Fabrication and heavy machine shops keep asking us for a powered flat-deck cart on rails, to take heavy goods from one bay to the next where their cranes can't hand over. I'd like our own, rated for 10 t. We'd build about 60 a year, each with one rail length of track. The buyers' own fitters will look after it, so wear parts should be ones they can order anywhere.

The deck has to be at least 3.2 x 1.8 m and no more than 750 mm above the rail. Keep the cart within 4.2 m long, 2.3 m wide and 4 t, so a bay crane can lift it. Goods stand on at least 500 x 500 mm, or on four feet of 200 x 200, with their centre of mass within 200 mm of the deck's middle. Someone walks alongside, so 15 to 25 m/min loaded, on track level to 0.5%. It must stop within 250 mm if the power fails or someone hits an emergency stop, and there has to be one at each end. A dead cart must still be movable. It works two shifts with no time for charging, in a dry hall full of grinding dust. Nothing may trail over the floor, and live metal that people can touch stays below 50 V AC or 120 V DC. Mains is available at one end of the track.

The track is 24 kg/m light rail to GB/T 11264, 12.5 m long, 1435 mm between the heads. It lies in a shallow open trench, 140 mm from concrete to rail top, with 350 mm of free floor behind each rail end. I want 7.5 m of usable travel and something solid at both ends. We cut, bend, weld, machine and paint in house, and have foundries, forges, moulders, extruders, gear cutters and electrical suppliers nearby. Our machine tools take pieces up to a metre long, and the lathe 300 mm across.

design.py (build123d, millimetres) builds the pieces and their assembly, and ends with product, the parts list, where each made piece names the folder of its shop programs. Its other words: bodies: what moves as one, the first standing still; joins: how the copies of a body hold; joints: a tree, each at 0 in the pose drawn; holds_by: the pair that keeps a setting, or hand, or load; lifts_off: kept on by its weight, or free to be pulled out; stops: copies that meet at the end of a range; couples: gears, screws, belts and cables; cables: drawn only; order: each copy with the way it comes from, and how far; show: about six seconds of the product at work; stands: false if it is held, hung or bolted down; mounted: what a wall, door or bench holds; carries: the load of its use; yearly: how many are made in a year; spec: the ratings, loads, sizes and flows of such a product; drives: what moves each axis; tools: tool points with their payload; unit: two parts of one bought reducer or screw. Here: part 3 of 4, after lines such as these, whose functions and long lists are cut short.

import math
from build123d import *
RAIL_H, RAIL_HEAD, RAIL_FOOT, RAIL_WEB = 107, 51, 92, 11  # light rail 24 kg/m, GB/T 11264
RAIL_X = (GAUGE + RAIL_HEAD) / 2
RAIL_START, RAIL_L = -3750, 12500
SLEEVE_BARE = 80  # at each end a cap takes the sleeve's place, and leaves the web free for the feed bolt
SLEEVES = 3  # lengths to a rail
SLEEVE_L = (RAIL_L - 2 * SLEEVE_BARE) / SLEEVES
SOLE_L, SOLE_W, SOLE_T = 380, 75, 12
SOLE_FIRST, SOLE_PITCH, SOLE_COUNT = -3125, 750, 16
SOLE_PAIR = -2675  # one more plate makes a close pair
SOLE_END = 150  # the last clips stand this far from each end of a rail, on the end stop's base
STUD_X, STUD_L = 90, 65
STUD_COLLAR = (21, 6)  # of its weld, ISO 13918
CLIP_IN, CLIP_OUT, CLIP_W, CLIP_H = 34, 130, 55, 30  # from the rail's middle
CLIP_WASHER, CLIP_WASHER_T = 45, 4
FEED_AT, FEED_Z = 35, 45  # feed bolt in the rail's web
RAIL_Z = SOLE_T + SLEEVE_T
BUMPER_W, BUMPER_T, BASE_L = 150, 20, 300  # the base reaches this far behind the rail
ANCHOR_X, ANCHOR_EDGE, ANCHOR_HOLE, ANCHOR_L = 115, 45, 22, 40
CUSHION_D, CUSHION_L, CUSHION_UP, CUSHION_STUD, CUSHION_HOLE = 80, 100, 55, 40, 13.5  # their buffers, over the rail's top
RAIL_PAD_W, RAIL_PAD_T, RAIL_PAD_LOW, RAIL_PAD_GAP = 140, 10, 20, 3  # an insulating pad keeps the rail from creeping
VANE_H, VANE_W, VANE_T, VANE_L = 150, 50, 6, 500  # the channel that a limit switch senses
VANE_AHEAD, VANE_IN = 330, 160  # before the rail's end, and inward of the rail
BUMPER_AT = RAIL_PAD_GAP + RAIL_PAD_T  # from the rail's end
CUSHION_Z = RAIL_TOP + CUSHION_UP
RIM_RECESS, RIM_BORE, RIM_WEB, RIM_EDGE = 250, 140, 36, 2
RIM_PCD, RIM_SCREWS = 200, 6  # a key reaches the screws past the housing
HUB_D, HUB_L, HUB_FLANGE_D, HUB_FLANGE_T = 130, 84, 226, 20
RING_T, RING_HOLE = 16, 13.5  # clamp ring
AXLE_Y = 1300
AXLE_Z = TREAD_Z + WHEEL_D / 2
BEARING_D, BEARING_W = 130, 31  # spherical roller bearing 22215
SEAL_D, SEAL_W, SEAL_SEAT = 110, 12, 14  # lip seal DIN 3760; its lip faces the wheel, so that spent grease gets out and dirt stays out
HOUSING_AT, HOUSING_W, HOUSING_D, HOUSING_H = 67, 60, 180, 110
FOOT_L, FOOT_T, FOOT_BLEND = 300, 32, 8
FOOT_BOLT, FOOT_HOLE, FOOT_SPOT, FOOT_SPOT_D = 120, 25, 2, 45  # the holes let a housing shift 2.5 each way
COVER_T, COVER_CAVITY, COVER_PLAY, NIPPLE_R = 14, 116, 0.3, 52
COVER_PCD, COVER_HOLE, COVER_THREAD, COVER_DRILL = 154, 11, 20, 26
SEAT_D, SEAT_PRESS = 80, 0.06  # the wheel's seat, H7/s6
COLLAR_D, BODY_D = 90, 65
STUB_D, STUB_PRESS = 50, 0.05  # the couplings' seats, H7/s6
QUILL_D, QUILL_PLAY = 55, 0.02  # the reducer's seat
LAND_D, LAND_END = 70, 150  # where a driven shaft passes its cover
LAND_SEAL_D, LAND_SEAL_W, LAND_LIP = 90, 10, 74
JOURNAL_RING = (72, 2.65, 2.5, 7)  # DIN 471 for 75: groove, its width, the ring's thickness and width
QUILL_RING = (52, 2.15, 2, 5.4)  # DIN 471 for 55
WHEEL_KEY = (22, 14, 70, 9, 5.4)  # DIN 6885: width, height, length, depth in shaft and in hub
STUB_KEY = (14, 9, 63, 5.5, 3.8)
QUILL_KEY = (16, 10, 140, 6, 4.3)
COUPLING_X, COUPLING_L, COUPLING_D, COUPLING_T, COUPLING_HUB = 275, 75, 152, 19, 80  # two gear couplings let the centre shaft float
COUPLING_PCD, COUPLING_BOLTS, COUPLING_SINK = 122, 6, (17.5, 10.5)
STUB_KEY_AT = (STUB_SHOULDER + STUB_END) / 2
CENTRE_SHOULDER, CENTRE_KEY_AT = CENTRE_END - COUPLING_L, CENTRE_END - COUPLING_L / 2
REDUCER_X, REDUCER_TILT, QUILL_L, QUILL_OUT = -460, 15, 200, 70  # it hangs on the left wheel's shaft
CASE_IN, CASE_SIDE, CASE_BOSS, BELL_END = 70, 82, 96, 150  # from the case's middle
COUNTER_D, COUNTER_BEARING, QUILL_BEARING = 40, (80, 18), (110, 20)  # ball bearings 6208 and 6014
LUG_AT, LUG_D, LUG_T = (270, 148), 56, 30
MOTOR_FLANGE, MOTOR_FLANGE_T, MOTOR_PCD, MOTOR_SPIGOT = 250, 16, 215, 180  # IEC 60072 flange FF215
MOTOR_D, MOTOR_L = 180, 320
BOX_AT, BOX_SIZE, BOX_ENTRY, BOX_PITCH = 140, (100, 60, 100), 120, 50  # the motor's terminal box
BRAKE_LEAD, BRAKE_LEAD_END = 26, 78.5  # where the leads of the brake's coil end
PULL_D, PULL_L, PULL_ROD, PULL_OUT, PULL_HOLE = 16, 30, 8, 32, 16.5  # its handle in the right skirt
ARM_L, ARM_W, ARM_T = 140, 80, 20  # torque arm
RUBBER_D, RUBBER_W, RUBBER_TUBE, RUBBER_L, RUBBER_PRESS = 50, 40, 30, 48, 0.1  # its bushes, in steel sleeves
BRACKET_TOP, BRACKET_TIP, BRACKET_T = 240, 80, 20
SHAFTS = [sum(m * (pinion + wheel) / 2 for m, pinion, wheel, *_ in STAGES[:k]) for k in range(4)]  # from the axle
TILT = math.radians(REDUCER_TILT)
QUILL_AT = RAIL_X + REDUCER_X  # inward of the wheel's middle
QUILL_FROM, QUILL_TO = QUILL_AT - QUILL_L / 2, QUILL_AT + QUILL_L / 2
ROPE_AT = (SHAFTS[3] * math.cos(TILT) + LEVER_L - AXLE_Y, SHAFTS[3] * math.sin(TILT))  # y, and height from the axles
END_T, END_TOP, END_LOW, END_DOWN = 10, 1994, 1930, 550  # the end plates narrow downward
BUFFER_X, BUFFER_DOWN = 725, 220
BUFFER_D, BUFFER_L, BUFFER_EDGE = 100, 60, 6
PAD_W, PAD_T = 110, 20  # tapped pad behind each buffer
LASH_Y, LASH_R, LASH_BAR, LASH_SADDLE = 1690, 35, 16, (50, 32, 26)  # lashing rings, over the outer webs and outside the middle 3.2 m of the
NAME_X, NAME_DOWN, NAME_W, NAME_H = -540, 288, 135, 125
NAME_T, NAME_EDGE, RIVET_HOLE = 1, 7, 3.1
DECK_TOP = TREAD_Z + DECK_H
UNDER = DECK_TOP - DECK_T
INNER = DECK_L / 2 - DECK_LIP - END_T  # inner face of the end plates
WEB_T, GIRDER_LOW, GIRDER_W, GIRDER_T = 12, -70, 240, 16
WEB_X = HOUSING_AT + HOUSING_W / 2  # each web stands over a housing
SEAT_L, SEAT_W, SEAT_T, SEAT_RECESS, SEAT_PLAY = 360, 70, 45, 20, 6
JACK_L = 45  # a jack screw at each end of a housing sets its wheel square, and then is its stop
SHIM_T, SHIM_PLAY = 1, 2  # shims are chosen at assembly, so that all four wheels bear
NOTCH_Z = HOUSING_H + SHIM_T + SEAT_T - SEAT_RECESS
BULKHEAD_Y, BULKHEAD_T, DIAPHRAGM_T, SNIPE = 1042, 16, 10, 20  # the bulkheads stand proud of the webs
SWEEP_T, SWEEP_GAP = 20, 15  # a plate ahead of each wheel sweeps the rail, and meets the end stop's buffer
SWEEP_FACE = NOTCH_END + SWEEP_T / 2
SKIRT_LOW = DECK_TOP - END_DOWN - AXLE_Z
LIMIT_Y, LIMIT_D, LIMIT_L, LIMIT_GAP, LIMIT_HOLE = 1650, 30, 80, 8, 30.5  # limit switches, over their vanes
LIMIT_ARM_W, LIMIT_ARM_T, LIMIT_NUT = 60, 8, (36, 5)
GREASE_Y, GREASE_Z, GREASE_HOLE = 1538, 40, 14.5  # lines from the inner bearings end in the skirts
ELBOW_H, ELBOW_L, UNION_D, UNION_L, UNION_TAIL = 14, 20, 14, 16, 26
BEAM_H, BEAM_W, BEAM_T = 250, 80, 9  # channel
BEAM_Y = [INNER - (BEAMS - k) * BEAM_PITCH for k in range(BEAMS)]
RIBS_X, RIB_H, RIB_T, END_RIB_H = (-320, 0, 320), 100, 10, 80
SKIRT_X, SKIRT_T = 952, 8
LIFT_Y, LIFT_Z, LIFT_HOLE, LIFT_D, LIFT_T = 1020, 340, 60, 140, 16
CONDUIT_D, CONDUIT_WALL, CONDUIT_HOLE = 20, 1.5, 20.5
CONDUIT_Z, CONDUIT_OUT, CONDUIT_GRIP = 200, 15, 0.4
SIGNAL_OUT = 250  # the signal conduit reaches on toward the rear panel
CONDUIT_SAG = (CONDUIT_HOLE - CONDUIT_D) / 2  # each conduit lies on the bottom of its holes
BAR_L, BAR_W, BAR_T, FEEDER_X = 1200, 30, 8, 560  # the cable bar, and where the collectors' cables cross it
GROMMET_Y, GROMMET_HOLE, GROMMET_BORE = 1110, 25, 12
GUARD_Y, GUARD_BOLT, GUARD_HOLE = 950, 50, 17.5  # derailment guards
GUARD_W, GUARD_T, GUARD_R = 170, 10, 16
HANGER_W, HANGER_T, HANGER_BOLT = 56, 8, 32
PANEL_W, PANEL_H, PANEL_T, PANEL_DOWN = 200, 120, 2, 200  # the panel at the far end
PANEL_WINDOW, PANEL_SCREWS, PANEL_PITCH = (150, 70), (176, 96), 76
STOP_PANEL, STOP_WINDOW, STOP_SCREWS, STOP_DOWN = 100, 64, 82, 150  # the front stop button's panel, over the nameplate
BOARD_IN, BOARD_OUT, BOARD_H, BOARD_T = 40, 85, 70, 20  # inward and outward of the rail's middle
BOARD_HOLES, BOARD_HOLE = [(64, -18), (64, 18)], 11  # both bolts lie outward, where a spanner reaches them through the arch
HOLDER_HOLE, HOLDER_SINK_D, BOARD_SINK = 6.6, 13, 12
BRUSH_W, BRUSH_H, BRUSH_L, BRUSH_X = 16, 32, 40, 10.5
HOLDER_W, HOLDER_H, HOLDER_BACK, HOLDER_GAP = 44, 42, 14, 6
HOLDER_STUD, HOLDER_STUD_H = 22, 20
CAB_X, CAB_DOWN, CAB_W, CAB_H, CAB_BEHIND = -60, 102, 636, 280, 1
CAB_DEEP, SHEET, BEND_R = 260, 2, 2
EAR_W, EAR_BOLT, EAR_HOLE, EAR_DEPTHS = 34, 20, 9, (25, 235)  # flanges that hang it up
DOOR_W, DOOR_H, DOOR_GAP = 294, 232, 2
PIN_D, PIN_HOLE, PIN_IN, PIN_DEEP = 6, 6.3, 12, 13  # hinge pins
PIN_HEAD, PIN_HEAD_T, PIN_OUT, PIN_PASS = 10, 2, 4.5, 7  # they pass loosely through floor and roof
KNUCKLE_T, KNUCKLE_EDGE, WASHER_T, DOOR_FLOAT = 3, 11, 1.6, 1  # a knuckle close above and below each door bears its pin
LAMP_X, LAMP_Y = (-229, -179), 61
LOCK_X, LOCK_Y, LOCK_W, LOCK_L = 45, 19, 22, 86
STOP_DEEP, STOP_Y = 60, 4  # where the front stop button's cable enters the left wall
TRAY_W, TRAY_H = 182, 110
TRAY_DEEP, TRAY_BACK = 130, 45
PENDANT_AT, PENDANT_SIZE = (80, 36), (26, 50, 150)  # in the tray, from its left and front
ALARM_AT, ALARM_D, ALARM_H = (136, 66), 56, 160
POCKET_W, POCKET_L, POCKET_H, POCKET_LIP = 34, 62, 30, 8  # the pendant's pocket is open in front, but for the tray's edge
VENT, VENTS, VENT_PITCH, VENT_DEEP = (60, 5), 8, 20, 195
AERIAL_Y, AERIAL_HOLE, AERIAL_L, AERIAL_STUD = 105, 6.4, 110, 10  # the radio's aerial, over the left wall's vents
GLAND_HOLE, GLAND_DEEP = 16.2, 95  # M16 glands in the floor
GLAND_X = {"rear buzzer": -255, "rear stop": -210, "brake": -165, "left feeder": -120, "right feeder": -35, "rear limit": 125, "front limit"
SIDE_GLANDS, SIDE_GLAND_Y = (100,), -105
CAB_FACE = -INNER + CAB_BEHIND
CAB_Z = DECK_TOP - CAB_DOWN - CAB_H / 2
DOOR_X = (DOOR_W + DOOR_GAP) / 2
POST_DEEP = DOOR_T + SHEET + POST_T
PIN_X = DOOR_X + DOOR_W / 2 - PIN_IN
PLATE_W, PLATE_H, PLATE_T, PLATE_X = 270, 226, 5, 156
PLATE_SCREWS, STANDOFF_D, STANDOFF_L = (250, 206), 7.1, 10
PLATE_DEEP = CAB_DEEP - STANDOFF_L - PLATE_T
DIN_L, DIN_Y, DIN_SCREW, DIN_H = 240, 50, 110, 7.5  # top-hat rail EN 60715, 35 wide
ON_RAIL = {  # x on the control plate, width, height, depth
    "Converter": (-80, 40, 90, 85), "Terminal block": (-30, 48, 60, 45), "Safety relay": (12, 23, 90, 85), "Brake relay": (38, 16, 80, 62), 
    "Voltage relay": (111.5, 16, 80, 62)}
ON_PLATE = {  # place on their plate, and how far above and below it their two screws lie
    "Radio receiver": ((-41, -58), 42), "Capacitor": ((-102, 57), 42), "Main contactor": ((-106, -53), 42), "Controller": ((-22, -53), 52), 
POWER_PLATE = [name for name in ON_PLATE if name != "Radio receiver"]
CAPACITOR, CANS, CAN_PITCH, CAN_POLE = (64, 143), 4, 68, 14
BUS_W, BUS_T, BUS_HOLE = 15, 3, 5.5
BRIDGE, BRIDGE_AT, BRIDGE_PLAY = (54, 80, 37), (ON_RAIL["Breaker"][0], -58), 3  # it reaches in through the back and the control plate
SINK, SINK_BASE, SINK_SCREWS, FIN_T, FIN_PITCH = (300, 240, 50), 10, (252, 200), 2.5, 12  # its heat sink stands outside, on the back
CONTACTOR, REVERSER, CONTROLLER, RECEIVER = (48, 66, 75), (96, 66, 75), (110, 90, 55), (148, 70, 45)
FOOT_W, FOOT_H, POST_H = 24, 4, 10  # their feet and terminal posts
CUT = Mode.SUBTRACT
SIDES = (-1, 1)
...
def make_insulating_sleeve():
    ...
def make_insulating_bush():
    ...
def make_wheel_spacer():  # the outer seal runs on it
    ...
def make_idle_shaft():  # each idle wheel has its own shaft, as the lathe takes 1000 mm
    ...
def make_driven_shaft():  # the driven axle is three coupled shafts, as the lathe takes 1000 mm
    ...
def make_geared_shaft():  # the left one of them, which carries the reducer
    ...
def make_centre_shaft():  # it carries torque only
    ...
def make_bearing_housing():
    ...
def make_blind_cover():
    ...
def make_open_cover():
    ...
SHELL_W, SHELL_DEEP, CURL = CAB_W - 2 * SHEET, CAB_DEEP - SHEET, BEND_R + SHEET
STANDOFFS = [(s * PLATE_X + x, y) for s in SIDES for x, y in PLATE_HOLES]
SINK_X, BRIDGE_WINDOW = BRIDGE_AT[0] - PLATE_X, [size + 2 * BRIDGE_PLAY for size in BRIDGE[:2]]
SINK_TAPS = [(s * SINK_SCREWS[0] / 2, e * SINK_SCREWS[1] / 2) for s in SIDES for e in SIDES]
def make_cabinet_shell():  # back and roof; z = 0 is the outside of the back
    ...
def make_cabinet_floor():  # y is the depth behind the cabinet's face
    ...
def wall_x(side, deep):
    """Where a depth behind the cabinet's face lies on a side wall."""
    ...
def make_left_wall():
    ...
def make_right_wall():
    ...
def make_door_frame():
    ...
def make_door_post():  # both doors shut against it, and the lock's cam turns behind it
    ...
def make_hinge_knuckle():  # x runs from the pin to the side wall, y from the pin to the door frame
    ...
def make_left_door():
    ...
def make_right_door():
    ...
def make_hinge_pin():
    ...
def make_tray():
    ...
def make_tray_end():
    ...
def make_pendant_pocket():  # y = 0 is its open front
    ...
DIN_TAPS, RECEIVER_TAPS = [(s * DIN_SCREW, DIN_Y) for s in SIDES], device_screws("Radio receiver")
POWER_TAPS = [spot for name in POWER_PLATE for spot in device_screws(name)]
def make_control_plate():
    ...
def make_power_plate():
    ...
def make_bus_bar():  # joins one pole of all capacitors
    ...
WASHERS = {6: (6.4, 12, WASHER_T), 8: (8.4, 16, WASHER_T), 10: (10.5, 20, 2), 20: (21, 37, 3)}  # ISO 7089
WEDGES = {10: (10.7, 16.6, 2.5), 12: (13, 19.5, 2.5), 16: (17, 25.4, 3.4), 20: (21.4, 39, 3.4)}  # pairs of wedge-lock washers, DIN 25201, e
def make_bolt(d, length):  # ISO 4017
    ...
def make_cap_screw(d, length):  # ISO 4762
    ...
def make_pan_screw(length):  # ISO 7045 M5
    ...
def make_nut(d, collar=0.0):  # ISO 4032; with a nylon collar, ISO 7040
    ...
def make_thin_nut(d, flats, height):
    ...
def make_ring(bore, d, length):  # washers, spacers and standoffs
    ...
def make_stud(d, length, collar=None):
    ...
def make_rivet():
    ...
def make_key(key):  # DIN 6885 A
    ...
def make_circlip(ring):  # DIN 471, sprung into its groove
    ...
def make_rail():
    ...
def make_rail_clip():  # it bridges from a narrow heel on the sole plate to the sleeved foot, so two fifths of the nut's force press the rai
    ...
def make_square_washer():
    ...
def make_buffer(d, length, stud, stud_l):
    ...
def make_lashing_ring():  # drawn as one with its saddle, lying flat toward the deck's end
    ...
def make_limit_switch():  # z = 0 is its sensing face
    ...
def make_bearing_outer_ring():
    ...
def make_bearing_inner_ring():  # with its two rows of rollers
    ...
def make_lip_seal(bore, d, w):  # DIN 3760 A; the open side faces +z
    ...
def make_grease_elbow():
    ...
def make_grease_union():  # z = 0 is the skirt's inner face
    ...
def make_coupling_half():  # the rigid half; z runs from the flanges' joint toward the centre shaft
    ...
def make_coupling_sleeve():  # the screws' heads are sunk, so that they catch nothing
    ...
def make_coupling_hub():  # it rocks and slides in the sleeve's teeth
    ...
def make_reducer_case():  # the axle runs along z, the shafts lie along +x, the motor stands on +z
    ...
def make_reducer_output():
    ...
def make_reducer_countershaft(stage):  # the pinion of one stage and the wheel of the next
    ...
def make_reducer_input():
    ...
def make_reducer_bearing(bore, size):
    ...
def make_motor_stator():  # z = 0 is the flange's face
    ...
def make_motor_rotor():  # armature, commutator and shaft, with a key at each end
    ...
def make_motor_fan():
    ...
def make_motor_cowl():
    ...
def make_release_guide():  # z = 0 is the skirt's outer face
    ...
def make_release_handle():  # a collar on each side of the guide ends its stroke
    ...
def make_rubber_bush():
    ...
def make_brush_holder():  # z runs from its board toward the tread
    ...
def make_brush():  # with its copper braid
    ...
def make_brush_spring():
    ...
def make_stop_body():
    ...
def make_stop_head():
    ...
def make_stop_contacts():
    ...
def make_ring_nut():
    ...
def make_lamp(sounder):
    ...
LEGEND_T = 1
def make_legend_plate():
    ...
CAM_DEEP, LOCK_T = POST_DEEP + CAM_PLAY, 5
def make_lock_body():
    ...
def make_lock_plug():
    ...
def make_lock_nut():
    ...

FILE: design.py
def make_lock_key():  # with the spare key on its ring
    with BuildPart() as key:
        with BuildSketch(Plane.XZ):
            with Locations((0, LOCK_T - 16)):
                Rectangle(7.5, 22, align=(Align.CENTER, Align.MIN))
            with Locations((0, LOCK_T + 13)):
                Circle(11)
        extrude(amount=1, both=True)
        with Locations(Location((0, -8, LOCK_T + 19), (0, 0, 20))):
            Torus(9, 0.8, rotation=(0, 90, 0))
        with BuildSketch(Plane.XY.offset(LOCK_T + 18)):
            with Locations(Location((0, -18), 20)):
                Circle(7)
                Rectangle(36, 6, align=(Align.MAX, Align.CENTER))
        extrude(amount=2)
    return key.part


def make_aerial():
    with BuildPart() as aerial:
        revolve(half([(0, -AERIAL_STUD), (3, -AERIAL_STUD), (3, 0), (7, 0), (7, 12), (5, 16), (4, AERIAL_L, 3), (0, AERIAL_L)]))
    return aerial.part


def make_conduit_grommet():
    with BuildPart() as grommet:
        rod(CONDUIT_D - 2 * CONDUIT_WALL + CONDUIT_GRIP, -10, 0)
        rod(CONDUIT_D + 2, 0, 3)
        rod(14, -10, 3, CUT)
    return grommet.part


def make_grommet():
    with BuildPart() as grommet:
        rod(GROMMET_HOLE, 0, WEB_T)
        rod(GROMMET_HOLE + 6, -2, 0)
        rod(GROMMET_HOLE + 6, WEB_T, WEB_T + 2)
        rod(GROMMET_BORE, -2, WEB_T + 2, CUT)
    return grommet.part


def make_pendant():
    w, h, length = PENDANT_SIZE
    with BuildPart() as pendant:
        with BuildSketch():
            RectangleRounded(w, h, 6)
        extrude(amount=length)
        fillet(pendant.edges().group_by(Axis.Z)[-1], 4)
        with Locations(*[Location((w / 2, 0, length - 25 * k), (0, 90, 0)) for k in range(1, 5)]):
            rod(22, 0, 3)  # keys
    return pendant.part


def make_pendant_stop():
    with BuildPart() as button:
        with Locations((0, -10, PENDANT_SIZE[2])):
            rod(14, 0, 5)
            rod(26, 5, 16)
        fillet(button.edges().group_by(Axis.Z)[-1], 5)
    return button.part


ALARM_BASE = 90


def make_alarm_base():
    with BuildPart() as base:
        rod(ALARM_D, 0, ALARM_BASE)
        rod(8, -SHEET - 9, 0)
    return base.part


def make_alarm_lens():
    with BuildPart() as lens:
        rod(ALARM_D, ALARM_BASE, ALARM_H)
        fillet(lens.edges().group_by(Axis.Z)[-1], 20)
    return lens.part


# ================================================================ Bought: switchgear

BREAKER_POLE, BREAKER_ENTRY = 13.5, 28
# Terminals on each device's front: x, y, diameter
TERMINALS = {
    "Bridge": {"~1": (-BREAKER_POLE, 26, 12), "~2": (BREAKER_POLE, 26, 12), "+": (-BREAKER_POLE, -26, 12), "-": (BREAKER_POLE, -26, 12), "heat": (0, 0, 6)},
    "Capacitor": {"+": (0, CAN_POLE, 13), "-": (0, -CAN_POLE, 13)},
    "Main contactor": {"1": (0, 20, 14), "2": (0, -20, 14), "coil": (16, 0, 6)},
    "Reversing contactor": {"1": (-24, 20, 14), "2": (24, 20, 14), "A1": (-24, -20, 14), "A2": (24, -20, 14), "coils": (0, 0, 6)},
    "Controller": {"B+": (-38, 28, 14), "B-": (-12, 28, 14), "M+": (14, 28, 14), "M-": (40, 8, 14),
                   **{k: (-42 + 14 * n, -32, 8) for n, k in enumerate(("throttle", "direction", "heat", "rear limit", "brake", "front limit", "coils"))}},
    "Radio receiver": {"24 V": (-55, 20, 10), "throttle": (55, -20, 10), "direction": (55, 20, 10), "stop and start": (0, 20, 10),
                       "aerial": (-55, -20, 10)},
    "Converter": {"in +": (-8, 36, 7), "in -": (8, 36, 7), "out": (0, -36, 7)},
    "Terminal block": {k: (-18 + 12 * (n % 4), 20 - 40 * (n // 4), 7) for n, k in enumerate(("lamp", "buzzer", "relay", "alarm", "in", "receiver", "rear", "travel"))},
    "Safety relay": {"24 V": (-5, 38, 6), "contactor": (5, 38, 6), "front": (-5, 26, 6), "rails": (5, 26, 6), "brake": (-5, -26, 6), "remote": (-5, -38, 6), "rear": (5, -38, 6)},
    "Brake relay": {"out": (0, 33, 7), "24 V": (0, 21, 7), "alarm": (0, -21, 7), "coil": (0, -33, 7)},
    "Voltage relay": {"stop": (0, -21, 7), "rails": (0, -33, 7)},
}
FRONTS = {"Bridge": BRIDGE[2] - STANDOFF_L - PLATE_T, "Capacitor": CAPACITOR[1], "Main contactor": CONTACTOR[2], "Reversing contactor": REVERSER[2], "Controller": CONTROLLER[2],
          "Radio receiver": RECEIVER[2], **{name: size[3] for name, size in ON_RAIL.items()}}  # over their plate


def terminals(name):
    for x, y, d in TERMINALS[name].values():
        with Locations((x, y)):
            rod(d, FRONTS[name] - 1, FRONTS[name] + POST_H)


def feet(name):
    """A foot plate with the device's two screw holes."""
    reach = ON_PLATE[name][1]
    block(FOOT_W, 2 * reach + 14, 0, FOOT_H)
    with GridLocations(0, 2 * reach, 1, 2):
        rod(5.5, 0, FOOT_H, CUT)


def make_heat_sink():  # its fins stand upright in the open air
    w, h, depth = SINK
    with BuildPart() as sink:
        block(w, h, -SINK_BASE, 0)
        with GridLocations(FIN_PITCH, 0, w // FIN_PITCH, 1):
            block(FIN_T, h, -depth, 0)
        with Locations(*SINK_TAPS):
            rod(5, -SINK_BASE, 0, CUT)
    return sink.part


def make_bridge():
    with BuildPart() as bridge:
        block(*BRIDGE[:2], FRONTS["Bridge"] - BRIDGE[2], FRONTS["Bridge"])
        terminals("Bridge")
    return bridge.part


CAN_TOP, CAN_POLES = CAPACITOR[1] + POST_H, [Pos(0, s * CAN_POLE, 0) for s in SIDES]


def make_capacitor():
    with BuildPart() as capacitor:
        rod(CAPACITOR[0], 0, CAPACITOR[1])
        rod(CAPACITOR[0] + 3, 0, 20)
        feet("Capacitor")
        terminals("Capacitor")
        with Locations(*CAN_POLES):
            rod(5, CAPACITOR[1], CAN_TOP, CUT)
    return capacitor.part


def make_contactor(name, size, coils):
    with BuildPart() as contactor:
        with GridLocations(size[0] / coils, 0, coils, 1):
            rod(44, 0, 45)
        block(*size[:2], 45, size[2])
        feet(name)
        terminals(name)
    return contactor.part


def make_box_device(name, size):
    with BuildPart() as device:
        block(*size[:2], 0, size[2])
        fillet(device.edges().filter_by(Axis.Z), 6)
        feet(name)
        terminals(name)
    return device.part


def make_din_rail():
    with BuildPart() as rail:
        extrude(outline(mirrored([(13.5, 0), (13.5, DIN_H - 1), (17.5, DIN_H - 1), (17.5, DIN_H), (12.5, DIN_H), (12.5, 1)]), Plane.YZ), DIN_L / 2, both=True)
        with GridLocations(2 * DIN_SCREW, 0, 2, 1):
            rod(5.5, 0, 1, CUT)
    return rail.part


def make_rail_device(name):
    _, w, h, depth = ON_RAIL[name]
    with BuildPart() as device:
        if name == "Breaker":
            block(w, h, DIN_H - 4, depth - 20)
            block(w, 45, DIN_H, depth)
            with Locations((0, 6)):
                block(w - 4, 8, depth, depth + 10)  # toggle
        else:
            block(w, h, DIN_H - 4, depth)
            terminals(name)
        block(w, 35, DIN_H - 1, DIN_H, CUT)  # its clip holds the rail's lips
        block(w, 33.6, 0, DIN_H, CUT)
    return device.part


# ================================================================ Places

X, Y, Z = Vector(1, 0, 0), Vector(0, 1, 0), Vector(0, 0, 1)


def at(origin, axis=Z, across=X):
    """A place whose z lies along axis and whose x lies along across."""
    return Location(Plane(origin, x_dir=across, z_dir=axis))


def up(z):
    return Pos(0, 0, z)


def circle(pcd, count, start):
    return [Rotation(0, 0, start + k * 360 / count) * Pos(pcd / 2, 0, 0) for k in range(count)]


def key_place(key, d, z):
    return at((d / 2 - key[3], 0, z), X, Z)


FLIP = Rotation(180, 0, 0)
CORNERS = [(s, e) for e in SIDES for s in SIDES]  # the first two wheels are driven
WEBS_X = [s * (RAIL_X + o * WEB_X) for s in SIDES for o in (1, -1)]
SOLE_Y = sorted([SOLE_PAIR, *(SOLE_FIRST + k * SOLE_PITCH for k in range(SOLE_COUNT))])
SOLES = [Pos(s * RAIL_X, y, 0) for s in SIDES for y in SOLE_Y]
BUMPERS = [at((s * RAIL_X, RAIL_START + RAIL_L * (e > 0), 0), Z, e * X) for s, e in CORNERS]  # at the rails' ends; y points away from the rail
CLIPS = [sole * up(SOLE_T) * Rotation(0, 0, turn) for sole in SOLES + [bumper * Pos(0, -SOLE_END, 0) for bumper in BUMPERS] for turn in (0, 180)]
STUDS = [clip * Pos(STUD_X, 0, 0) for clip in CLIPS]
RAILS = [at((s * RAIL_X, RAIL_START, RAIL_Z), Y, -X) for s in SIDES]
RAIL_CAPS = [at((s * RAIL_X, RAIL_START + RAIL_L * (e > 0), RAIL_Z), -e * Y, e * X) for s, e in CORNERS]
STOP_FACES = [bumper * at((0, BUMPER_AT, 0), -Y) for bumper in BUMPERS]
ANCHORS = [bumper * Pos(*hole) for bumper in BUMPERS for hole in ANCHOR_HOLES]
PAD_SCREWS = [face * Pos(*hole, RAIL_PAD_T) for face in STOP_FACES for hole in RAIL_PAD_HOLES]
CUSHIONS = [face * Pos(0, CUSHION_Z, 0) for face in STOP_FACES]
LIMITED = (2, 3)  # the corners that have a limit switch: front right and rear left, so that each meets its own vane only
VANES = [BUMPERS[k - 1] * at((VANE_IN + VANE_W / 2, VANE_L / 2 - VANE_AHEAD, SOLE_T + VANE_H / 2), -X, Y) for k in LIMITED]
LIMIT_ARMS = [at((s * (RAIL_X - VANE_IN), e * LIMIT_Y, AXLE_Z + SKIRT_LOW), Z, s * X) for s, e in (CORNERS[k - 1] for k in LIMITED)]
LIMITS = [arm * up(SOLE_T + VANE_H + LIMIT_GAP - AXLE_Z - SKIRT_LOW) for arm in LIMIT_ARMS]
FEEDS = [at((s * RAIL_X, RAIL_START + FEED_AT, RAIL_Z + FEED_Z), X, Y) for s in SIDES]
ENDS = [at((0, e * INNER, DECK_TOP), e * Y, -e * X) for e in SIDES]
BUFFERS = [end * Pos(s * BUFFER_X, -BUFFER_DOWN, 0) for end in ENDS for s in SIDES]
NAMEPLATE, PANEL = ENDS[0] * Pos(NAME_X, -NAME_DOWN, END_T), ENDS[1] * Pos(0, -PANEL_DOWN, END_T)
FRONT_PANEL = ENDS[0] * Pos(NAME_X, -STOP_DOWN, END_T)
LASHINGS = [at((s * (RAIL_X + WEB_X), e * LASH_Y, DECK_TOP), Z, e * X) for s, e in CORNERS]
WHEELS = [at((s * RAIL_X, e * AXLE_Y, AXLE_Z), s * X, Z) for s, e in CORNERS]
HOUSINGS = [wheel * turn * up(HOUSING_AT) for wheel in WHEELS for turn in (Pos(), FLIP)]  # outer, then inner
COVERS = [housing * up(HOUSING_W) for housing in HOUSINGS]
COVER_BOLTS = [cover * hole * up(COVER_T) for cover in COVERS for hole in circle(COVER_PCD, 4, 45)]
OPEN = (1, 3)  # the housings that a driven shaft passes
FOOT_BOLTS = [housing * at((HOUSING_H - FOOT_T, s * FOOT_BOLT, HOUSING_W / 2), -X, Y) for housing in HOUSINGS for s in SIDES]
JACKS = [housing * at((HOUSING_H + SHIM_T - SEAT_RECESS / 2, s * FOOT_L / 2, HOUSING_W / 2), s * Y) for housing in HOUSINGS for s in SIDES]
GREASE_POINTS = [cover * Pos(-NIPPLE_R, 0, COVER_T) for cover in COVERS]
ELBOWS = [at(spot.position, -s * X, e * Y) for spot, (s, e) in zip(GREASE_POINTS[1::2], CORNERS)]
UNIONS = [at((s * SKIRT_X, e * GREASE_Y, AXLE_Z + GREASE_Z), s * X, Z) for s, e in CORNERS]
RIM_HOLES = [wheel * hole for wheel in WHEELS for hole in circle(RIM_PCD, RIM_SCREWS, 30)]
RIM_SEATS = [hole * up(RING_T - HUB_FACE) for hole in RIM_HOLES]
AXLE = at((0, -AXLE_Y, AXLE_Z), X, Z)
COUPLINGS = [at((s * COUPLING_X, -AXLE_Y, AXLE_Z), -s * X, Z) for s in SIDES]
COUPLING_HOLES = [coupling * hole * up(COUPLING_T - COUPLING_SINK[1]) for coupling in COUPLINGS for hole in circle(COUPLING_PCD, COUPLING_BOLTS, 30)]
REDUCER = at((REDUCER_X, -AXLE_Y, AXLE_Z), X, (0, math.cos(TILT), math.sin(TILT)))
GEARS = [REDUCER * Pos(x, 0, 0) for x in SHAFTS]
MOTOR = at((GEARS[3] * up(BELL_END)).position, X, Y)
MOTOR_SCREWS = [MOTOR * hole * up(MOTOR_FLANGE_T) for hole in circle(MOTOR_PCD, 4, 45)]
BRAKE = MOTOR * up(MOTOR_L) * Rotation(0, 0, -90)
SKIRTS = [at((s * (SKIRT_X + SKIRT_T / 2) - SKIRT_T / 2, 0, AXLE_Z), X, Y) for s in SIDES]
HANDLE = SKIRTS[1] * Pos(*ROPE_AT, SKIRT_T)
ARM_PINS = [at((REDUCER_X + LUG_T / 2, LUG_Y - AXLE_Y, AXLE_Z + LUG_Z + z), X, Z) for z in (0, ARM_L)]
BULKHEADS = [at((s * RAIL_X, e * (BULKHEAD_Y - BULKHEAD_T / 2), AXLE_Z), -s * Y, s * X) * up(-BULKHEAD_T / 2) for s, e in CORNERS]
BOARDS = [at((s * RAIL_X, e * BULKHEAD_Y, AXLE_Z), e * Y, s * X) for s, e in CORNERS]
HOLDERS = [at((s * RAIL_X, e * (BULKHEAD_Y + BOARD_T), AXLE_Z), e * Y, -e * X) for s, e in CORNERS]
BRUSHES = [holder * Pos(s * BRUSH_X, 0, 0) for holder in HOLDERS for s in SIDES]
HOLDER_SCREWS = [brush * FLIP * up(BOARD_T - BOARD_SINK) for brush in BRUSHES]
BOARD_BOLTS = [board * Pos(*hole, BOARD_T) for board in BOARDS for hole in BOARD_HOLES]
GUARDS = [at((s * RAIL_X, e * GUARD_Y, AXLE_Z + GIRDER_LOW), -Z, e * Y) for s, e in CORNERS]
GUARD_BOLTS = [guard * Pos(0, s * GUARD_BOLT, GUARD_T) for guard in GUARDS for s in SIDES]
MOTOR_LEADS = [MOTOR * Pos(-BOX_SIZE[0] / 2 - 16, BOX_ENTRY, BOX_AT + s * BOX_PITCH / 2) for s in SIDES]
BRAKE_ENTRY = BRAKE * Pos(0, -BRAKE_LEAD_END, BRAKE_LEAD)

POWER_CONDUITS = [at((s * RAIL_X, -POWER_CONDUIT_L / 2, AXLE_Z + CONDUIT_Z - CONDUIT_SAG), Y) for s in SIDES]
SIGNAL_CONDUIT = at((0, BEAM_Y[0] - CONDUIT_OUT, UNDER - BEAM_H / 2 - CONDUIT_SAG), Y)
CONDUIT_ENDS = [tube * end for tube, length in zip([*POWER_CONDUITS, SIGNAL_CONDUIT], (POWER_CONDUIT_L, POWER_CONDUIT_L, SIGNAL_CONDUIT_L)) for end in (FLIP, up(length))]
CABLE_BAR = at((0, BEAM_Y[0] + BEAM_W / 2, UNDER - BEAM_H), -Z)
P_CLIPS = [CABLE_BAR * Pos(x, 0, BAR_T) for x in CROSSINGS]
CAB = at((CAB_X, CAB_FACE, CAB_Z), -Y)
WALLS = {s: at((CAB_X + s * SHELL_W / 2, CAB_FACE + SHEET + SHELL_DEEP / 2, CAB_Z), s * X, s * Y) for s in SIDES}
EARS = [at((CAB_X + s * (CAB_W / 2 + EAR_BOLT), CAB_FACE + deep, CAB_Z + CAB_H / 2 - SHEET), -Z) for s in SIDES for deep in EAR_DEPTHS]
DOORS = [CAB * at((s * DOOR_X, 0, 0), -Z) for s in SIDES]
PINS = [CAB * at((s * PIN_X, -CAB_H / 2, -PIN_DEEP), Y) for s in SIDES]
KNUCKLES = [CAB * at((s * PIN_X, y, -PIN_DEEP), Y, s * X) for s in SIDES for y in (-DOOR_H / 2 - WASHER_T - KNUCKLE_T, DOOR_H / 2 + DOOR_FLOAT)]
AERIAL = WALLS[-1] * Pos(wall_x(-1, VENT_DEEP), AERIAL_Y, SHEET)
LOCK = CAB * Pos(LOCK_X, LOCK_Y, 0)
LAMPS = [CAB * Pos(x, LAMP_Y, 0) for x in LAMP_X]
STOPS = [FRONT_PANEL * up(PANEL_T), PANEL * Pos(-PANEL_PITCH / 2, 0, PANEL_T)]
REAR_BUZZER = PANEL * Pos(PANEL_PITCH / 2, 0, PANEL_T)
GLANDS = [CAB * at((x, -CAB_H / 2, -GLAND_DEEP), -Y) for x in GLAND_X.values()] + [WALLS[1] * Pos(wall_x(1, deep), SIDE_GLAND_Y, SHEET) for deep in SIDE_GLANDS] + [WALLS[-1] * Pos(wall_x(-1, STOP_DEEP), STOP_Y, SHEET)]
TRAY = Pos(CAB_X + CAB_W / 2, CAB_FACE, CAB_Z - CAB_H / 2)  # its front left corner
POCKET = TRAY * Pos(PENDANT_AT[0], SHEET, TRAY_H - POCKET_LIP - SHEET)
PENDANT, ALARM = TRAY * Pos(*PENDANT_AT, TRAY_H - POCKET_LIP), TRAY * Pos(*ALARM_AT, SHEET)
PLATES = [CAB * Pos(s * PLATE_X, 0, -PLATE_DEEP) for s in SIDES]  # control, then power
DEVICES = {name: PLATES[0] * Pos(size[0], DIN_Y, 0) for name, size in ON_RAIL.items()} | {name: PLATES[name in POWER_PLATE] * Pos(*spot) for name, (spot, _) in ON_PLATE.items()}
DEVICES |= {"Bridge": PLATES[0] * Pos(*BRIDGE_AT), "Heat sink": CAB * Pos(SINK_X, 0, -CAB_DEEP)}
CAPACITORS = [DEVICES["Capacitor"] * Pos(k * CAN_PITCH, 0, 0) for k in range(CANS)]

if __name__ == "__main__":
    def copies(part, places):
        return [place * part for place in places]

    def after(places, z):
        return [place * up(z) for place in places]

    assembly = Compound(children=[
        *copies(make_sole_plate(), SOLES),  # Sole plate
        *copies(make_stud(16, STUD_L, STUD_COLLAR), STUDS),  # Clip stud
        *copies(make_rail(), RAILS),  # Rail
        *copies(make_rail_sleeve(), [rail * up(SLEEVE_BARE + k * SLEEVE_L) for rail in RAILS for k in range(SLEEVES)]),  # Rail sleeve
        *copies(make_rail_cap(), RAIL_CAPS),  # Rail cap
        *copies(make_rail_clip(), CLIPS),  # Rail clip
        *copies(make_square_washer(), after(STUDS, CLIP_H)),  # Square washer
        *copies(make_nut(16, 4.8), after(STUDS, CLIP_H + CLIP_WASHER_T)),  # Clip nut
        *copies(make_stop_base(), BUMPERS),  # Stop base
        *copies(make_stop_face(), after(STOP_FACES, -BUMPER_T)),  # Stop face
        *copies(make_stop_gusset(), [bumper * at((-BUMPER_T / 2, BUMPER_AT + BUMPER_T, SOLE_T), X, Y) for bumper in BUMPERS]),  # Stop gusset
        *copies(make_limit_vane(), VANES),  # Limit vane
        *copies(make_rail_pad(), STOP_FACES),  # Rail pad
        *copies(make_bolt(8, 25), after(PAD_SCREWS, WASHERS[8][2])),  # Pad screw
        *copies(make_buffer(CUSHION_D, CUSHION_L, 12, CUSHION_STUD), CUSHIONS),  # Stop buffer
        *copies(make_nut(12, 3.6), [cushion * FLIP * up(BUMPER_T) for cushion in CUSHIONS]),  # Stop buffer nut
        *copies(make_stud(20, ANCHOR_L), ANCHORS),  # Anchor stud
        *copies(make_ring(*WASHERS[20]), after(ANCHORS, SOLE_T)),  # Washer M20
        *copies(make_nut(20), after(ANCHORS, SOLE_T + WASHERS[20][2])),  # Anchor nut
        *copies(make_bolt(12, 30), after(FEEDS, RAIL_WEB / 2)),  # Feed bolt
        *copies(make_nut(12), [feed * FLIP * up(RAIL_WEB / 2) for feed in FEEDS]),  # Feed nut
        up(UNDER) * make_deck(),  # Deck-1
        *copies(make_lashing_ring(), LASHINGS),  # Lashing ring
        ENDS[0] * make_front_plate(),  # Front plate-1
        ENDS[1] * make_rear_plate(),  # Rear plate-1
        SKIRTS[0] * make_skirt(),  # Skirt-1
        SKIRTS[1] * make_handle_skirt(),  # Handle skirt-1
        *copies(make_lifting_ring(), [at((s * (SKIRT_X + SKIRT_T), e * LIFT_Y, AXLE_Z + LIFT_Z), s * X, Y) for s, e in CORNERS]),  # Lifting ring
        *copies(make_buffer_pad(), after(BUFFERS, -PAD_T)),  # Buffer pad
        *copies(make_girder_web(), [at((x - WEB_T / 2, 0, AXLE_Z), X, Y) for x in WEBS_X]),  # Girder web
        *copies(make_girder_flange(), [Pos(s * RAIL_X, 0, AXLE_Z + GIRDER_LOW) for s in SIDES]),  # Girder flange
        *copies(make_diaphragm(), [at((s * RAIL_X, y, AXLE_Z), Y, -X) for s in SIDES for y in BEAM_Y[1:-1]]),  # Diaphragm
        *copies(make_bulkhead(), BULKHEADS),  # Bulkhead
        *copies(make_rail_sweep(), [at((s * RAIL_X, e * (SWEEP_FACE - SWEEP_T), AXLE_Z), e * Y, -e * X) for s, e in CORNERS]),  # Rail sweep
        *copies(make_limit_arm(), LIMIT_ARMS),  # Limit arm
        *copies(make_limit_switch(), LIMITS),  # Limit switch
        *copies(make_thin_nut(LIMIT_D, *LIMIT_NUT), [arm * up(z) for arm in LIMIT_ARMS for z in (LIMIT_ARM_T, -LIMIT_NUT[1])]),  # Limit nut
        *copies(make_cross_beam(), [at((0, y, UNDER - BEAM_H / 2), Y) for y in BEAM_Y]),  # Cross beam
        *copies(make_deck_rib(), [at((x - RIB_T / 2, y + BEAM_T, UNDER), X, Y) for y in BEAM_Y for x in RIBS_X]),  # Deck rib
        at((CAB_X - RIB_T / 2, -INNER, UNDER), X, Y) * make_end_rib(),  # End rib-1
        *copies(make_outrigger(), [at((s * (RAIL_X + WEB_X + WEB_T / 2), y + s * RIB_T / 2, UNDER), -s * Y, s * X) for s in SIDES for y in BEAM_Y]),  # Outrigger
        *copies(make_housing_seat(), [at((x, e * AXLE_Y, AXLE_Z + NOTCH_Z), -Z, Y) for e in SIDES for x in WEBS_X]),  # Housing seat
        *copies(make_cabinet_hanger(), [at((CAB_X + s * (CAB_W / 2 + EAR_BOLT) - HANGER_BOLT, BEAM_Y[0], UNDER - HANGER_H), Z, -Y) for s in SIDES]),  # Cabinet hanger
        *copies(make_power_conduit(), POWER_CONDUITS),  # Power conduit
        SIGNAL_CONDUIT * make_signal_conduit(),  # Signal conduit-1
        *copies(make_conduit_grommet(), CONDUIT_ENDS),  # Conduit grommet
        at(ARM_PINS[1].position, X, Y) * up(-BRACKET_T) * make_torque_bracket(),  # Torque bracket-1
        CABLE_BAR * make_cable_bar(),  # Cable bar-1
        *copies(make_p_clip_band(), P_CLIPS),  # Cable clip
        *copies(make_p_clip_liner(), P_CLIPS),  # Cable clip liner
        *copies(make_pan_screw(8), [clip * Pos(P_CLIP_HX, 0, 2 * P_CLIP_T + 0.2) for clip in P_CLIPS]),  # Clip screw
        *copies(make_grommet(), [at((x - WEB_T / 2, -GROMMET_Y, AXLE_Z + CONDUIT_Z), X, Y) for x in WEBS_X[1::2]]),  # Grommet
        *copies(make_buffer(BUFFER_D, BUFFER_L, 16, END_T + PAD_T), after(BUFFERS, END_T)),  # Buffer
        NAMEPLATE * make_nameplate(),  # Nameplate-1
        *copies(make_rivet(), [NAMEPLATE * Pos(x, y, NAME_T) for x, y in NAME_RIVETS]),  # Rivet
        PANEL * make_rear_panel(),  # Rear panel-1
        FRONT_PANEL * make_front_panel(),  # Front panel-1
        *copies(make_pan_screw(10), [PANEL * Pos(x, y, PANEL_T) for x, y in PANEL_HOLES] + [FRONT_PANEL * Pos(x, y, PANEL_T) for x, y in STOP_HOLES]),  # Panel screw
        *copies(make_derailment_guard(), GUARDS),  # Derailment guard
        *copies(make_ring(*WEDGES[16]), GUARD_BOLTS + after(ARM_PINS, RUBBER_L)),  # Lock washer M16
        *copies(make_bolt(16, 30), after(GUARD_BOLTS, WEDGES[16][2])),  # Guard bolt
        *copies(make_collector_board(), BOARDS),  # Collector board
        *copies(make_brush_holder(), HOLDERS),  # Brush holder
        *copies(make_brush(), BRUSHES),  # Brush
        *copies(make_brush_spring(), BRUSHES),  # Brush spring
        *copies(make_ring(*WASHERS[6]), HOLDER_SCREWS + after(KNUCKLES[::2], KNUCKLE_T)),  # Washer M6
        *copies(make_cap_screw(6, 20), after(HOLDER_SCREWS, WASHERS[6][2])),  # Holder screw
        *copies(make_ring(*WASHERS[10]), BOARD_BOLTS),  # Washer M10
        *copies(make_bolt(10, 35), after(BOARD_BOLTS, WASHERS[10][2])),  # Board bolt
        *copies(make_wheel_rim(), WHEELS),  # Wheel rim
        *copies(make_wheel_hub(), WHEELS),  # Wheel hub
        *copies(make_insulating_washer(), [wheel * up(z) for wheel in WHEELS for z in (HUB_FACE, RIM_WEB / 2)]),  # Insulating washer
        *copies(make_insulating_sleeve(), after(WHEELS, -RIM_WEB / 2)),  # Insulating sleeve
        *copies(make_insulating_bush(), after(RIM_HOLES, -RIM_WEB / 2)),  # Insulating bush
        *copies(make_clamp_ring(), after(WHEELS, -HUB_FACE)),  # Clamp ring
        *copies(make_ring(*WEDGES[12]), RIM_SEATS + MOTOR_SCREWS),  # Lock washer M12
        *copies(make_cap_screw(12, 80), after(RIM_SEATS, WEDGES[12][2])),  # Rim screw
        WHEELS[0] * make_geared_shaft(),  # Geared shaft-1
        WHEELS[1] * make_driven_shaft(),  # Driven shaft-1
        *copies(make_idle_shaft(), WHEELS[2:]),  # Idle shaft
        *copies(make_key(WHEEL_KEY), [wheel * key_place(WHEEL_KEY, SEAT_D, 0) for wheel in WHEELS]),  # Wheel key
        *copies(make_wheel_spacer(), after(WHEELS, HUB_L / 2)),  # Wheel spacer
        *copies(make_bearing_housing(), HOUSINGS),  # Bearing housing
        *copies(make_lip_seal(COLLAR_D, SEAL_D, SEAL_W), [housing * up(SEAL_W) * FLIP for housing in HOUSINGS]),  # Housing seal
        *copies(make_bearing_outer_ring(), after(HOUSINGS, SEAL_SEAT)),  # Bearing outer ring
        *copies(make_bearing_inner_ring(), after(HOUSINGS, SEAL_SEAT)),  # Bearing inner ring
        *copies(make_circlip(JOURNAL_RING), after(HOUSINGS, SEAL_SEAT + BEARING_W)),  # Bearing circlip
        *copies(make_blind_cover(), [cover for k, cover in enumerate(COVERS) if k not in OPEN]),  # Blind cover
        *copies(make_open_cover(), [COVERS[k] for k in OPEN]),  # Open cover
        *copies(make_lip_seal(LAND_D, LAND_SEAL_D, LAND_SEAL_W), [COVERS[k] * up(COVER_T - 0.5) * FLIP for k in OPEN]),  # Cover seal
        *copies(make_ring(*WEDGES[10]), COVER_BOLTS),  # Lock washer M10
        *copies(make_bolt(10, 30), after(COVER_BOLTS, WEDGES[10][2])),  # Cover bolt
        *copies(make_grease_nipple_nipple(), GREASE_POINTS[::2] + after(UNIONS, UNION_L)),  # Grease nipple
        *copies(make_grease_elbow(), ELBOWS),  # Grease elbow
        *copies(make_grease_union(), UNIONS),  # Grease union
        *copies(make_thin_nut(UNION_D, 19, 5), after(UNIONS, SKIRT_T)),  # Union nut
        *copies(make_housing_shim(), [housing * at((HOUSING_H, 0, HOUSING_W / 2), X, Y) for housing in HOUSINGS]),  # Housing shim
        *copies(make_ring(*WEDGES[20]), FOOT_BOLTS),  # Lock washer M20
        *copies(make_bolt(20, 60), after(FOOT_BOLTS, WEDGES[20][2])),  # Housing bolt
        *copies(make_bolt(10, JACK_L), after(JACKS, JACK_L)),  # Jack screw
        *copies(make_thin_nut(10, 16, 5), after(JACKS, (SEAT_L - FOOT_L) / 2)),  # Jack nut
        AXLE * make_centre_shaft(),  # Centre shaft-1
        *copies(make_key(STUB_KEY), [p for wheel, s in zip(WHEELS, SIDES) for p in (wheel * key_place(STUB_KEY, STUB_D, -STUB_KEY_AT), AXLE * key_place(STUB_KEY, STUB_D, s * CENTRE_KEY_AT))]),  # Coupling key
        WHEELS[0] * key_place(QUILL_KEY, QUILL_D, -QUILL_AT) * make_key(QUILL_KEY),  # Reducer key-1
        WHEELS[0] * up(-QUILL_TO - QUILL_RING[2]) * make_circlip(QUILL_RING),  # Reducer circlip-1
        *copies(make_coupling_half(), COUPLINGS),  # Coupling half
        *copies(make_coupling_sleeve(), COUPLINGS),  # Coupling sleeve
        *copies(make_coupling_hub(), COUPLINGS),  # Coupling hub
        *copies(make_cap_screw(10, 25), COUPLING_HOLES),  # Coupling bolt
        REDUCER * make_reducer_case(),  # Reducer case-1
        AXLE * up(REDUCER_X) * make_reducer_output(),  # Reducer output-1
        GEARS[1] * make_reducer_countershaft(0),  # Reducer second shaft-1
        GEARS[2] * make_reducer_countershaft(1),  # Reducer first shaft-1
        GEARS[3] * make_reducer_input(),  # Reducer input-1
        *copies(make_reducer_bearing(QUILL_OUT, QUILL_BEARING), [REDUCER * turn * up(CASE_IN) for turn in (Pos(), FLIP)]),  # Reducer output bearing
        *copies(make_reducer_bearing(COUNTER_D, COUNTER_BEARING), [g * turn * up(CASE_IN) for g in GEARS[1:3] for turn in (Pos(), FLIP)] + [GEARS[3] * up(z) for z in (CASE_IN, BELL_END - 30)]),  # Reducer shaft bearing
        MOTOR * make_motor_stator(),  # Motor stator-1
        MOTOR * make_motor_rotor(),  # Motor rotor-1
        MOTOR * make_motor_fan(),  # Motor fan-1
        MOTOR * make_motor_cowl(),  # Motor cowl-1
        *copies(make_cap_screw(12, 35), after(MOTOR_SCREWS, WEDGES[12][2])),  # Motor screw
        BRAKE * make_spring_brake_body(),  # Brake body-1
        BRAKE * make_spring_brake_plate(),  # Brake plate-1
        BRAKE * make_spring_brake_rotor(),  # Brake disc-1
        *copies(make_spring_brake_leads(), [BRAKE]),  # Brake leads
        *copies(make_cap_screw(6, 60), [BRAKE * hole * up(SPRING_BRAKE_L) for hole in circle(SPRING_BRAKE_PCD, 3, 90)]),  # Brake screw
        BRAKE * make_release_lever(),  # Release lever-1
        HANDLE * make_release_guide(),  # Release guide-1
        HANDLE * make_release_handle(),  # Release handle-1
        HANDLE * FLIP * up(SKIRT_T) * make_thin_nut(PULL_D, 24, 6),  # Release nut-1
        ARM_PINS[0] * Pos(ARM_L / 2, 0, (RUBBER_L - ARM_T) / 2) * make_torque_arm(),  # Torque arm-1
        *copies(make_rubber_bush(), ARM_PINS),  # Rubber bush
        *copies(make_bolt(16, 70), after(ARM_PINS, RUBBER_L + WEDGES[16][2])),  # Arm bolt
        CAB * up(-CAB_DEEP) * make_cabinet_shell(),  # Cabinet shell-1
        Pos(CAB_X, CAB_FACE, CAB_Z - CAB_H / 2) * make_cabinet_floor(),  # Cabinet floor-1
        WALLS[-1] * make_left_wall(),  # Left wall-1
        WALLS[1] * make_right_wall(),  # Right wall-1
        CAB * up(-SHEET) * make_door_frame(),  # Door frame-1
        CAB * up(-POST_DEEP) * make_door_post(),  # Door post-1
        TRAY * Pos((TRAY_W - SHEET) / 2, TRAY_DEEP / 2, 0) * make_tray(),  # Tray-1
        TRAY * at((TRAY_W - SHEET, 0, 0), X, Y) * make_tray_end(),  # Tray end-1
        POCKET * make_pendant_pocket(),  # Pendant pocket-1
        *copies(make_ring(*WASHERS[8]), EARS + PAD_SCREWS),  # Washer M8
        *copies(make_bolt(8, 12), after(EARS, WASHERS[8][2])),  # Cabinet bolt
        DOORS[0] * make_left_door(),  # Left door-1
        DOORS[1] * make_right_door(),  # Right door-1
        *copies(make_hinge_pin(), after(PINS, -PIN_HEAD_T)),  # Hinge pin
        *copies(make_hinge_knuckle(), KNUCKLES),  # Hinge knuckle
        *copies(make_axle_cap_washer(), after(PINS, CAB_H)),  # Hinge cap washer
        *copies(make_axle_cap_cap(), after(PINS, CAB_H)),  # Hinge cap
        AERIAL * make_aerial(),  # Aerial-1
        AERIAL * FLIP * up(SHEET) * make_nut(6),  # Aerial nut-1
        LOCK * make_lock_body(),  # Lock body-1
        LOCK * up(-SHEET) * make_lock_nut(),  # Lock nut-1
        LOCK * make_lock_plug(),  # Lock plug-1
        LOCK * make_lock_key(),  # Lock key-1
        *copies(make_legend_plate(), LAMPS),  # Legend plate
        LAMPS[0] * up(LEGEND_T) * make_lamp(False),  # Power lamp-1
        *copies(make_lamp(True), [LAMPS[1] * up(LEGEND_T), REAR_BUZZER]),  # Buzzer
        *copies(make_ring_nut(), after(LAMPS + STOPS[:1], -SHEET) + after([STOPS[1], REAR_BUZZER], -PANEL_T)),  # Ring nut
        *copies(make_stop_body(), STOPS),  # Stop button body
        *copies(make_stop_head(), STOPS),  # Stop button head
        *copies(make_stop_contacts(), STOPS),  # Stop button contacts
        *copies(make_cable_gland_body(), GLANDS),  # Gland
        *copies(make_cable_gland_seal(), GLANDS),  # Gland seal
        *copies(make_cable_gland_dome_nut(), GLANDS),  # Gland dome
        *copies(make_cable_gland_locknut(), GLANDS),  # Gland nut
        PENDANT * make_pendant(),  # Pendant-1
        PENDANT * make_pendant_stop(),  # Pendant stop-1
        ALARM * make_alarm_base(),  # Alarm base-1
        ALARM * make_alarm_lens(),  # Alarm lens-1
        ALARM * FLIP * up(SHEET) * make_nut(8),  # Alarm nut-1
        *copies(make_ring(5, STANDOFF_D, STANDOFF_L), [CAB * Pos(x, y, -CAB_DEEP) for x, y in STANDOFFS]),  # Standoff
        PLATES[0] * up(-PLATE_T) * make_control_plate(),  # Control plate-1
        PLATES[1] * up(-PLATE_T) * make_power_plate(),  # Power plate-1
        *copies(make_pan_screw(12), [CAB * Pos(x, y, -PLATE_DEEP) for x, y in STANDOFFS]),  # Plate screw
        PLATES[0] * Pos(0, DIN_Y, 0) * make_din_rail(),  # DIN rail-1
        *copies(make_pan_screw(6), [PLATES[0] * Pos(x, y, 1) for x, y in DIN_TAPS]),  # Rail screw
        *copies(make_pan_screw(10), [plate * Pos(x, y, FOOT_H) for plate, taps in zip(PLATES, (RECEIVER_TAPS, POWER_TAPS)) for x, y in taps]),  # Device screw
        DEVICES["Converter"] * make_rail_device("Converter"),  # Converter-1
        DEVICES["Terminal block"] * make_rail_device("Terminal block"),  # Terminal block-1
        DEVICES["Safety relay"] * make_rail_device("Safety relay"),  # Safety relay-1
        DEVICES["Brake relay"] * make_rail_device("Brake relay"),  # Brake relay-1
        DEVICES["Voltage relay"] * make_rail_device("Voltage relay"),  # Voltage relay-1
        DEVICES["Breaker"] * make_rail_device("Breaker"),  # Breaker-1
        DEVICES["Radio receiver"] * make_box_device("Radio receiver", RECEIVER),  # Radio receiver-1
        DEVICES["Heat sink"] * make_heat_sink(),  # Heat sink-1
        DEVICES["Bridge"] * make_bridge(),  # Bridge-1
        *copies(make_pan_screw(10), [DEVICES["Heat sink"] * Pos(x, y, SHEET) for x, y in SINK_TAPS]),  # Sink screw
        *copies(make_capacitor(), CAPACITORS),  # Capacitor
        *copies(make_bus_bar(), [CAPACITORS[0] * pole * up(CAN_TOP) for pole in CAN_POLES]),  # Bus bar

        *copies(make_pan_screw(10), [can * pole * up(CAN_TOP + BUS_T) for can in CAPACITORS for pole in CAN_POLES]),  # Bus screw
        DEVICES["Main contactor"] * make_contactor("Main contactor", CONTACTOR, 1),  # Main contactor-1
        DEVICES["Reversing contactor"] * make_contactor("Reversing contactor", REVERSER, 2),  # Reversing contactor-1
        DEVICES["Controller"] * make_box_device("Controller", CONTROLLER),  # Controller-1
    ])



def point(place, x=0, y=0, z=0):
    return (place * Pos(x, y, z)).position


def cable(d, finish, corners, bodies=()):
    """A cable along straight runs between corners, bent at a little over three diameters; bodies carry its first corners."""
    corners = [Vector(c) for c in corners]
    ways = [(b - a).normalized() for a, b in zip(corners, corners[1:])]
    on = [*bodies, *["cart"] * len(corners)]
    through = [(on[0], corners[0], ways[0])]
    for body, corner, before, beyond in zip(on[1:], corners[1:-1], ways, ways[1:]):
        back = max(3.2 * d * math.tan(math.radians(before.get_angle(beyond)) / 2), d / 2)
        through += [(body, corner - before * back, before), (body, corner + beyond * back, beyond)]
    through.append((on[len(ways)], corners[-1], ways[-1]))
    return {"d": d, "finish": finish, "through": [[body, [round(v, 2) for v in spot], [round(v, 4) for v in way]] for body, spot, way in through]}


def terminal(device, name, deep):
    """From a terminal straight forward to the wiring layer at that depth."""
    x, y, _ = TERMINALS[device][name]
    return [point(DEVICES[device], x, y, FRONTS[device] + POST_H), point(DEVICES[device], x, y, PLATE_DEEP - deep)]


def bus(pole, can, deep):
    """The same from the screw of one capacitor on a bus bar."""
    x, y, _ = TERMINALS["Capacitor"][pole]
    return [point(CAPACITORS[can], x, y, z) for z in (CAN_TOP + BUS_T + 3.7, PLATE_DEEP - deep)]


def breaker(pole, deep):
    """From the breaker's upper clamp, up and forward."""
    x, y = pole * BREAKER_POLE, ON_RAIL["Breaker"][2] / 2
    return [point(DEVICES["Breaker"], x, y + out, z) for out, z in ((0, BREAKER_ENTRY), (35, BREAKER_ENTRY), (35, PLATE_DEEP - deep))]


def to_bridge(pole, name):
    """From the breaker's lower clamp straight down to the bridge."""
    x, y, d = TERMINALS["Bridge"][name]
    return cable(POWER, "black rubber", [point(DEVICES["Breaker"], pole * BREAKER_POLE, -ON_RAIL["Breaker"][2] / 2, BREAKER_ENTRY), point(DEVICES["Bridge"], x, y + d / 2, BREAKER_ENTRY)])


def link(d, finish, a, b, deep):
    return cable(d, finish, terminal(*a, deep) + terminal(*b, deep)[::-1])


POWER = P_CLIP_D  # 25 mm2
DROP_Y = -1435  # cables come down between the heat sink and the driven axle
FLOOR_GLANDS = dict(zip(GLAND_X, GLANDS))


def through_floor(gland, sag, rise):
    """Up through one of the cabinet's floor glands; with a rise, the cable turns there."""
    return [point(FLOOR_GLANDS[gland], z=z) for z in [sag] + [-rise] * bool(rise)]


def into_cabinet(x, z, gland, sag, rise=45):
    """From under the first cross beam, down behind the cabinet, and into it."""
    way = through_floor(gland, sag, rise)
    return [(x, DROP_Y, z), (x, DROP_Y, way[0].Z), *way]


def under_beam(start, gland, sag, rise=45):
    """From a lead of the drive, through its clip, into the cabinet."""
    x, z = start.X, UNDER - BEAM_H - BAR_T - P_CLIP_T - P_CLIP_LINER - P_CLIP_D / 2
    return [start, (x, start.Y - 60, start.Z), (x, BEAM_Y[0] + BEAM_W + 25, z), *into_cabinet(x, z, gland, sag, rise)]


def collector(s, e, stud, to):
    """From a terminal of a collector up to the conduit's height, above the point to."""
    x, y, z = s * (RAIL_X + stud * BRUSH_X), e * (BULKHEAD_Y + BOARD_T + HOLDER_STUD), AXLE_Z + HOLDER_H / 2 + HOLDER_STUD_H
    return [(x, y, z), (x, y, z + 30), (*to, z + 100), (*to, AXLE_Z + CONDUIT_Z)]


def collector_link(s):
    rear, front = (collector(s, e, 1, (s * RAIL_X, e * (BULKHEAD_Y + BOARD_T + HOLDER_STUD))) for e in (1, -1))
    return cable(POWER, "black rubber", rear + front[::-1])


def feeder(s):
    gland = "right feeder" if s > 0 else "left feeder"
    way = collector(s, -1, -1, (s * (RAIL_X - BRUSH_X), -GROMMET_Y)) + under_beam(Vector(s * FEEDER_X, 20 - GROMMET_Y, AXLE_Z + CONDUIT_Z), gland, 60)[2:]
    way.insert(4, (s * FEEDER_X, -GROMMET_Y, AXLE_Z + CONDUIT_Z))
    return cable(POWER, "black rubber", way + breaker(s, 140)[::-1])


def from_rear(d, start, x, lift, gland, sag, end):
    """From the cart's far end through the signal conduit, in which three cables lie side by side."""
    z = UNDER - BEAM_H / 2 + lift
    way = [Vector(corner) - lift * Y * (k < 2) for k, corner in enumerate(into_cabinet(x, z, gland, sag))]
    return cable(d, "grey plastic", [*start, (x, BEAM_Y[-1] + SIGNAL_OUT + 30, z), *way, *terminal(*end)[::-1]])


def from_panel(device, depth):
    return [point(device, z=-depth), point(device, z=-depth - 80)]


def from_limit(k, rise):
    return [point(LIMITS[k], z=LIMIT_L + POST_H + z) for z in (0, rise)]


def from_door(lamp, y, end):
    """Along the left door to its hinge, where a loop twists as the door opens."""
    way = [point(lamp, z=LEGEND_T - 42), point(lamp, z=-60), point(CAB, 30 - PIN_X, y, -60), point(CAB, 30 - PIN_X, y + 40, -105)]
    return cable(4, "blue plastic", way + terminal(*end, 105)[::-1], ["left door"] * 3)


def from_tray(way, end):
    gland = GLANDS[len(GLAND_X)]
    return cable(5, "white plastic", [*way, point(gland, z=CABLE_GLAND_H + 18), point(gland, z=-25), *terminal(*end, 76)[::-1]])


def grease_line(elbow, union):
    end = point(union, z=-UNION_TAIL)
    start = point(elbow, ELBOW_L, 0, ELBOW_H)
    return cable(6, "black plastic", [start, point(elbow, ELBOW_L + 70, 0, ELBOW_H), (start.X, end.Y, end.Z), end])


ALARM_LOOP = [point(ALARM, 0, -ALARM_D / 2, 60), point(ALARM, 0, -48, 60), point(ALARM, -10, -48, 108), point(ALARM, 85, -45, 128), point(ALARM, 85, 20, 122),
              point(ALARM, 20, 58, 90), point(ALARM, -95, 58, 90)]

# Supply rails
#   36 V AC, 125 A, of which rated pull takes 85 A rms: 5 kVA floor transformer, feed bolts, rails, wheel rims, two 80 A collectors a rail, 25 mm2 leads, two-pole breaker.
#   36 to 51 V DC, 70 A at most: soft-starting bridge, four capacitors, main contactor, PWM controller. Rated pull puts 17 A of ripple on each capacitor and 110 W into the bridge's sink, 41 K of rise.
#   0 to 36 V DC, 55 A rated and 110 A peak: controller, reversing contactor, 25 mm2 leads, motor. The controller draws no more than 70 A, so peak pull reaches to 60% of full speed.
#   24 V DC, 5 A: fused converter, terminal block. Each control cable has a core for each pole and signal, drawn to one terminal
# Loads and inputs
#   Motor: controller and reversing contactor, two leads. Its fan is on its shaft; there is no encoder.
#   Reversing contactor: only the controller drives its coils. Asked for the other way, it ramps down, shuts the brake, and changes over once the armature's voltage has died.
#   Brake, 1.25 A: brake relay, one twin cable. The safety relay feeds that relay's contact, and the controller pulls its coil only while it drives,
#   so the brake shuts at every standstill, at every emergency stop, and when the rails go dead. The handle in the right skirt lifts it while it is held.
#   Limit switches, front and rear, NC: controller. Over its vane, 317 before the buffers meet, each shuts the brake and bars its own direction.
#   Thermal switch of the bridge, NC, 90 C: controller, which then stops.
#   Stop buttons, front and rear, two NC contacts each: safety relay, which drops the main contactor and the brake's supply.
#   Voltage relay, on the bridge's AC terminals: safety relay, which does the same within 0.1 s when the rails go dead.
#   Radio pendant, through the receiver: throttle and direction of the controller, and the safety relay's stop and restart.
#   Power lamp: terminal block. Two buzzers and the travel alarm: a way of that block which the brake relay switches, so they sound only in travel.
CABLES = [
    *(collector_link(s) for s in SIDES),
    *(feeder(s) for s in SIDES),
    to_bridge(-1, "~1"),
    to_bridge(1, "~2"),
    cable(POWER, "red rubber", terminal("Bridge", "+", 50) + bus("+", 0, 50)[::-1]),
    cable(POWER, "blue rubber", terminal("Bridge", "-", 50) + bus("-", 0, 50)[::-1]),
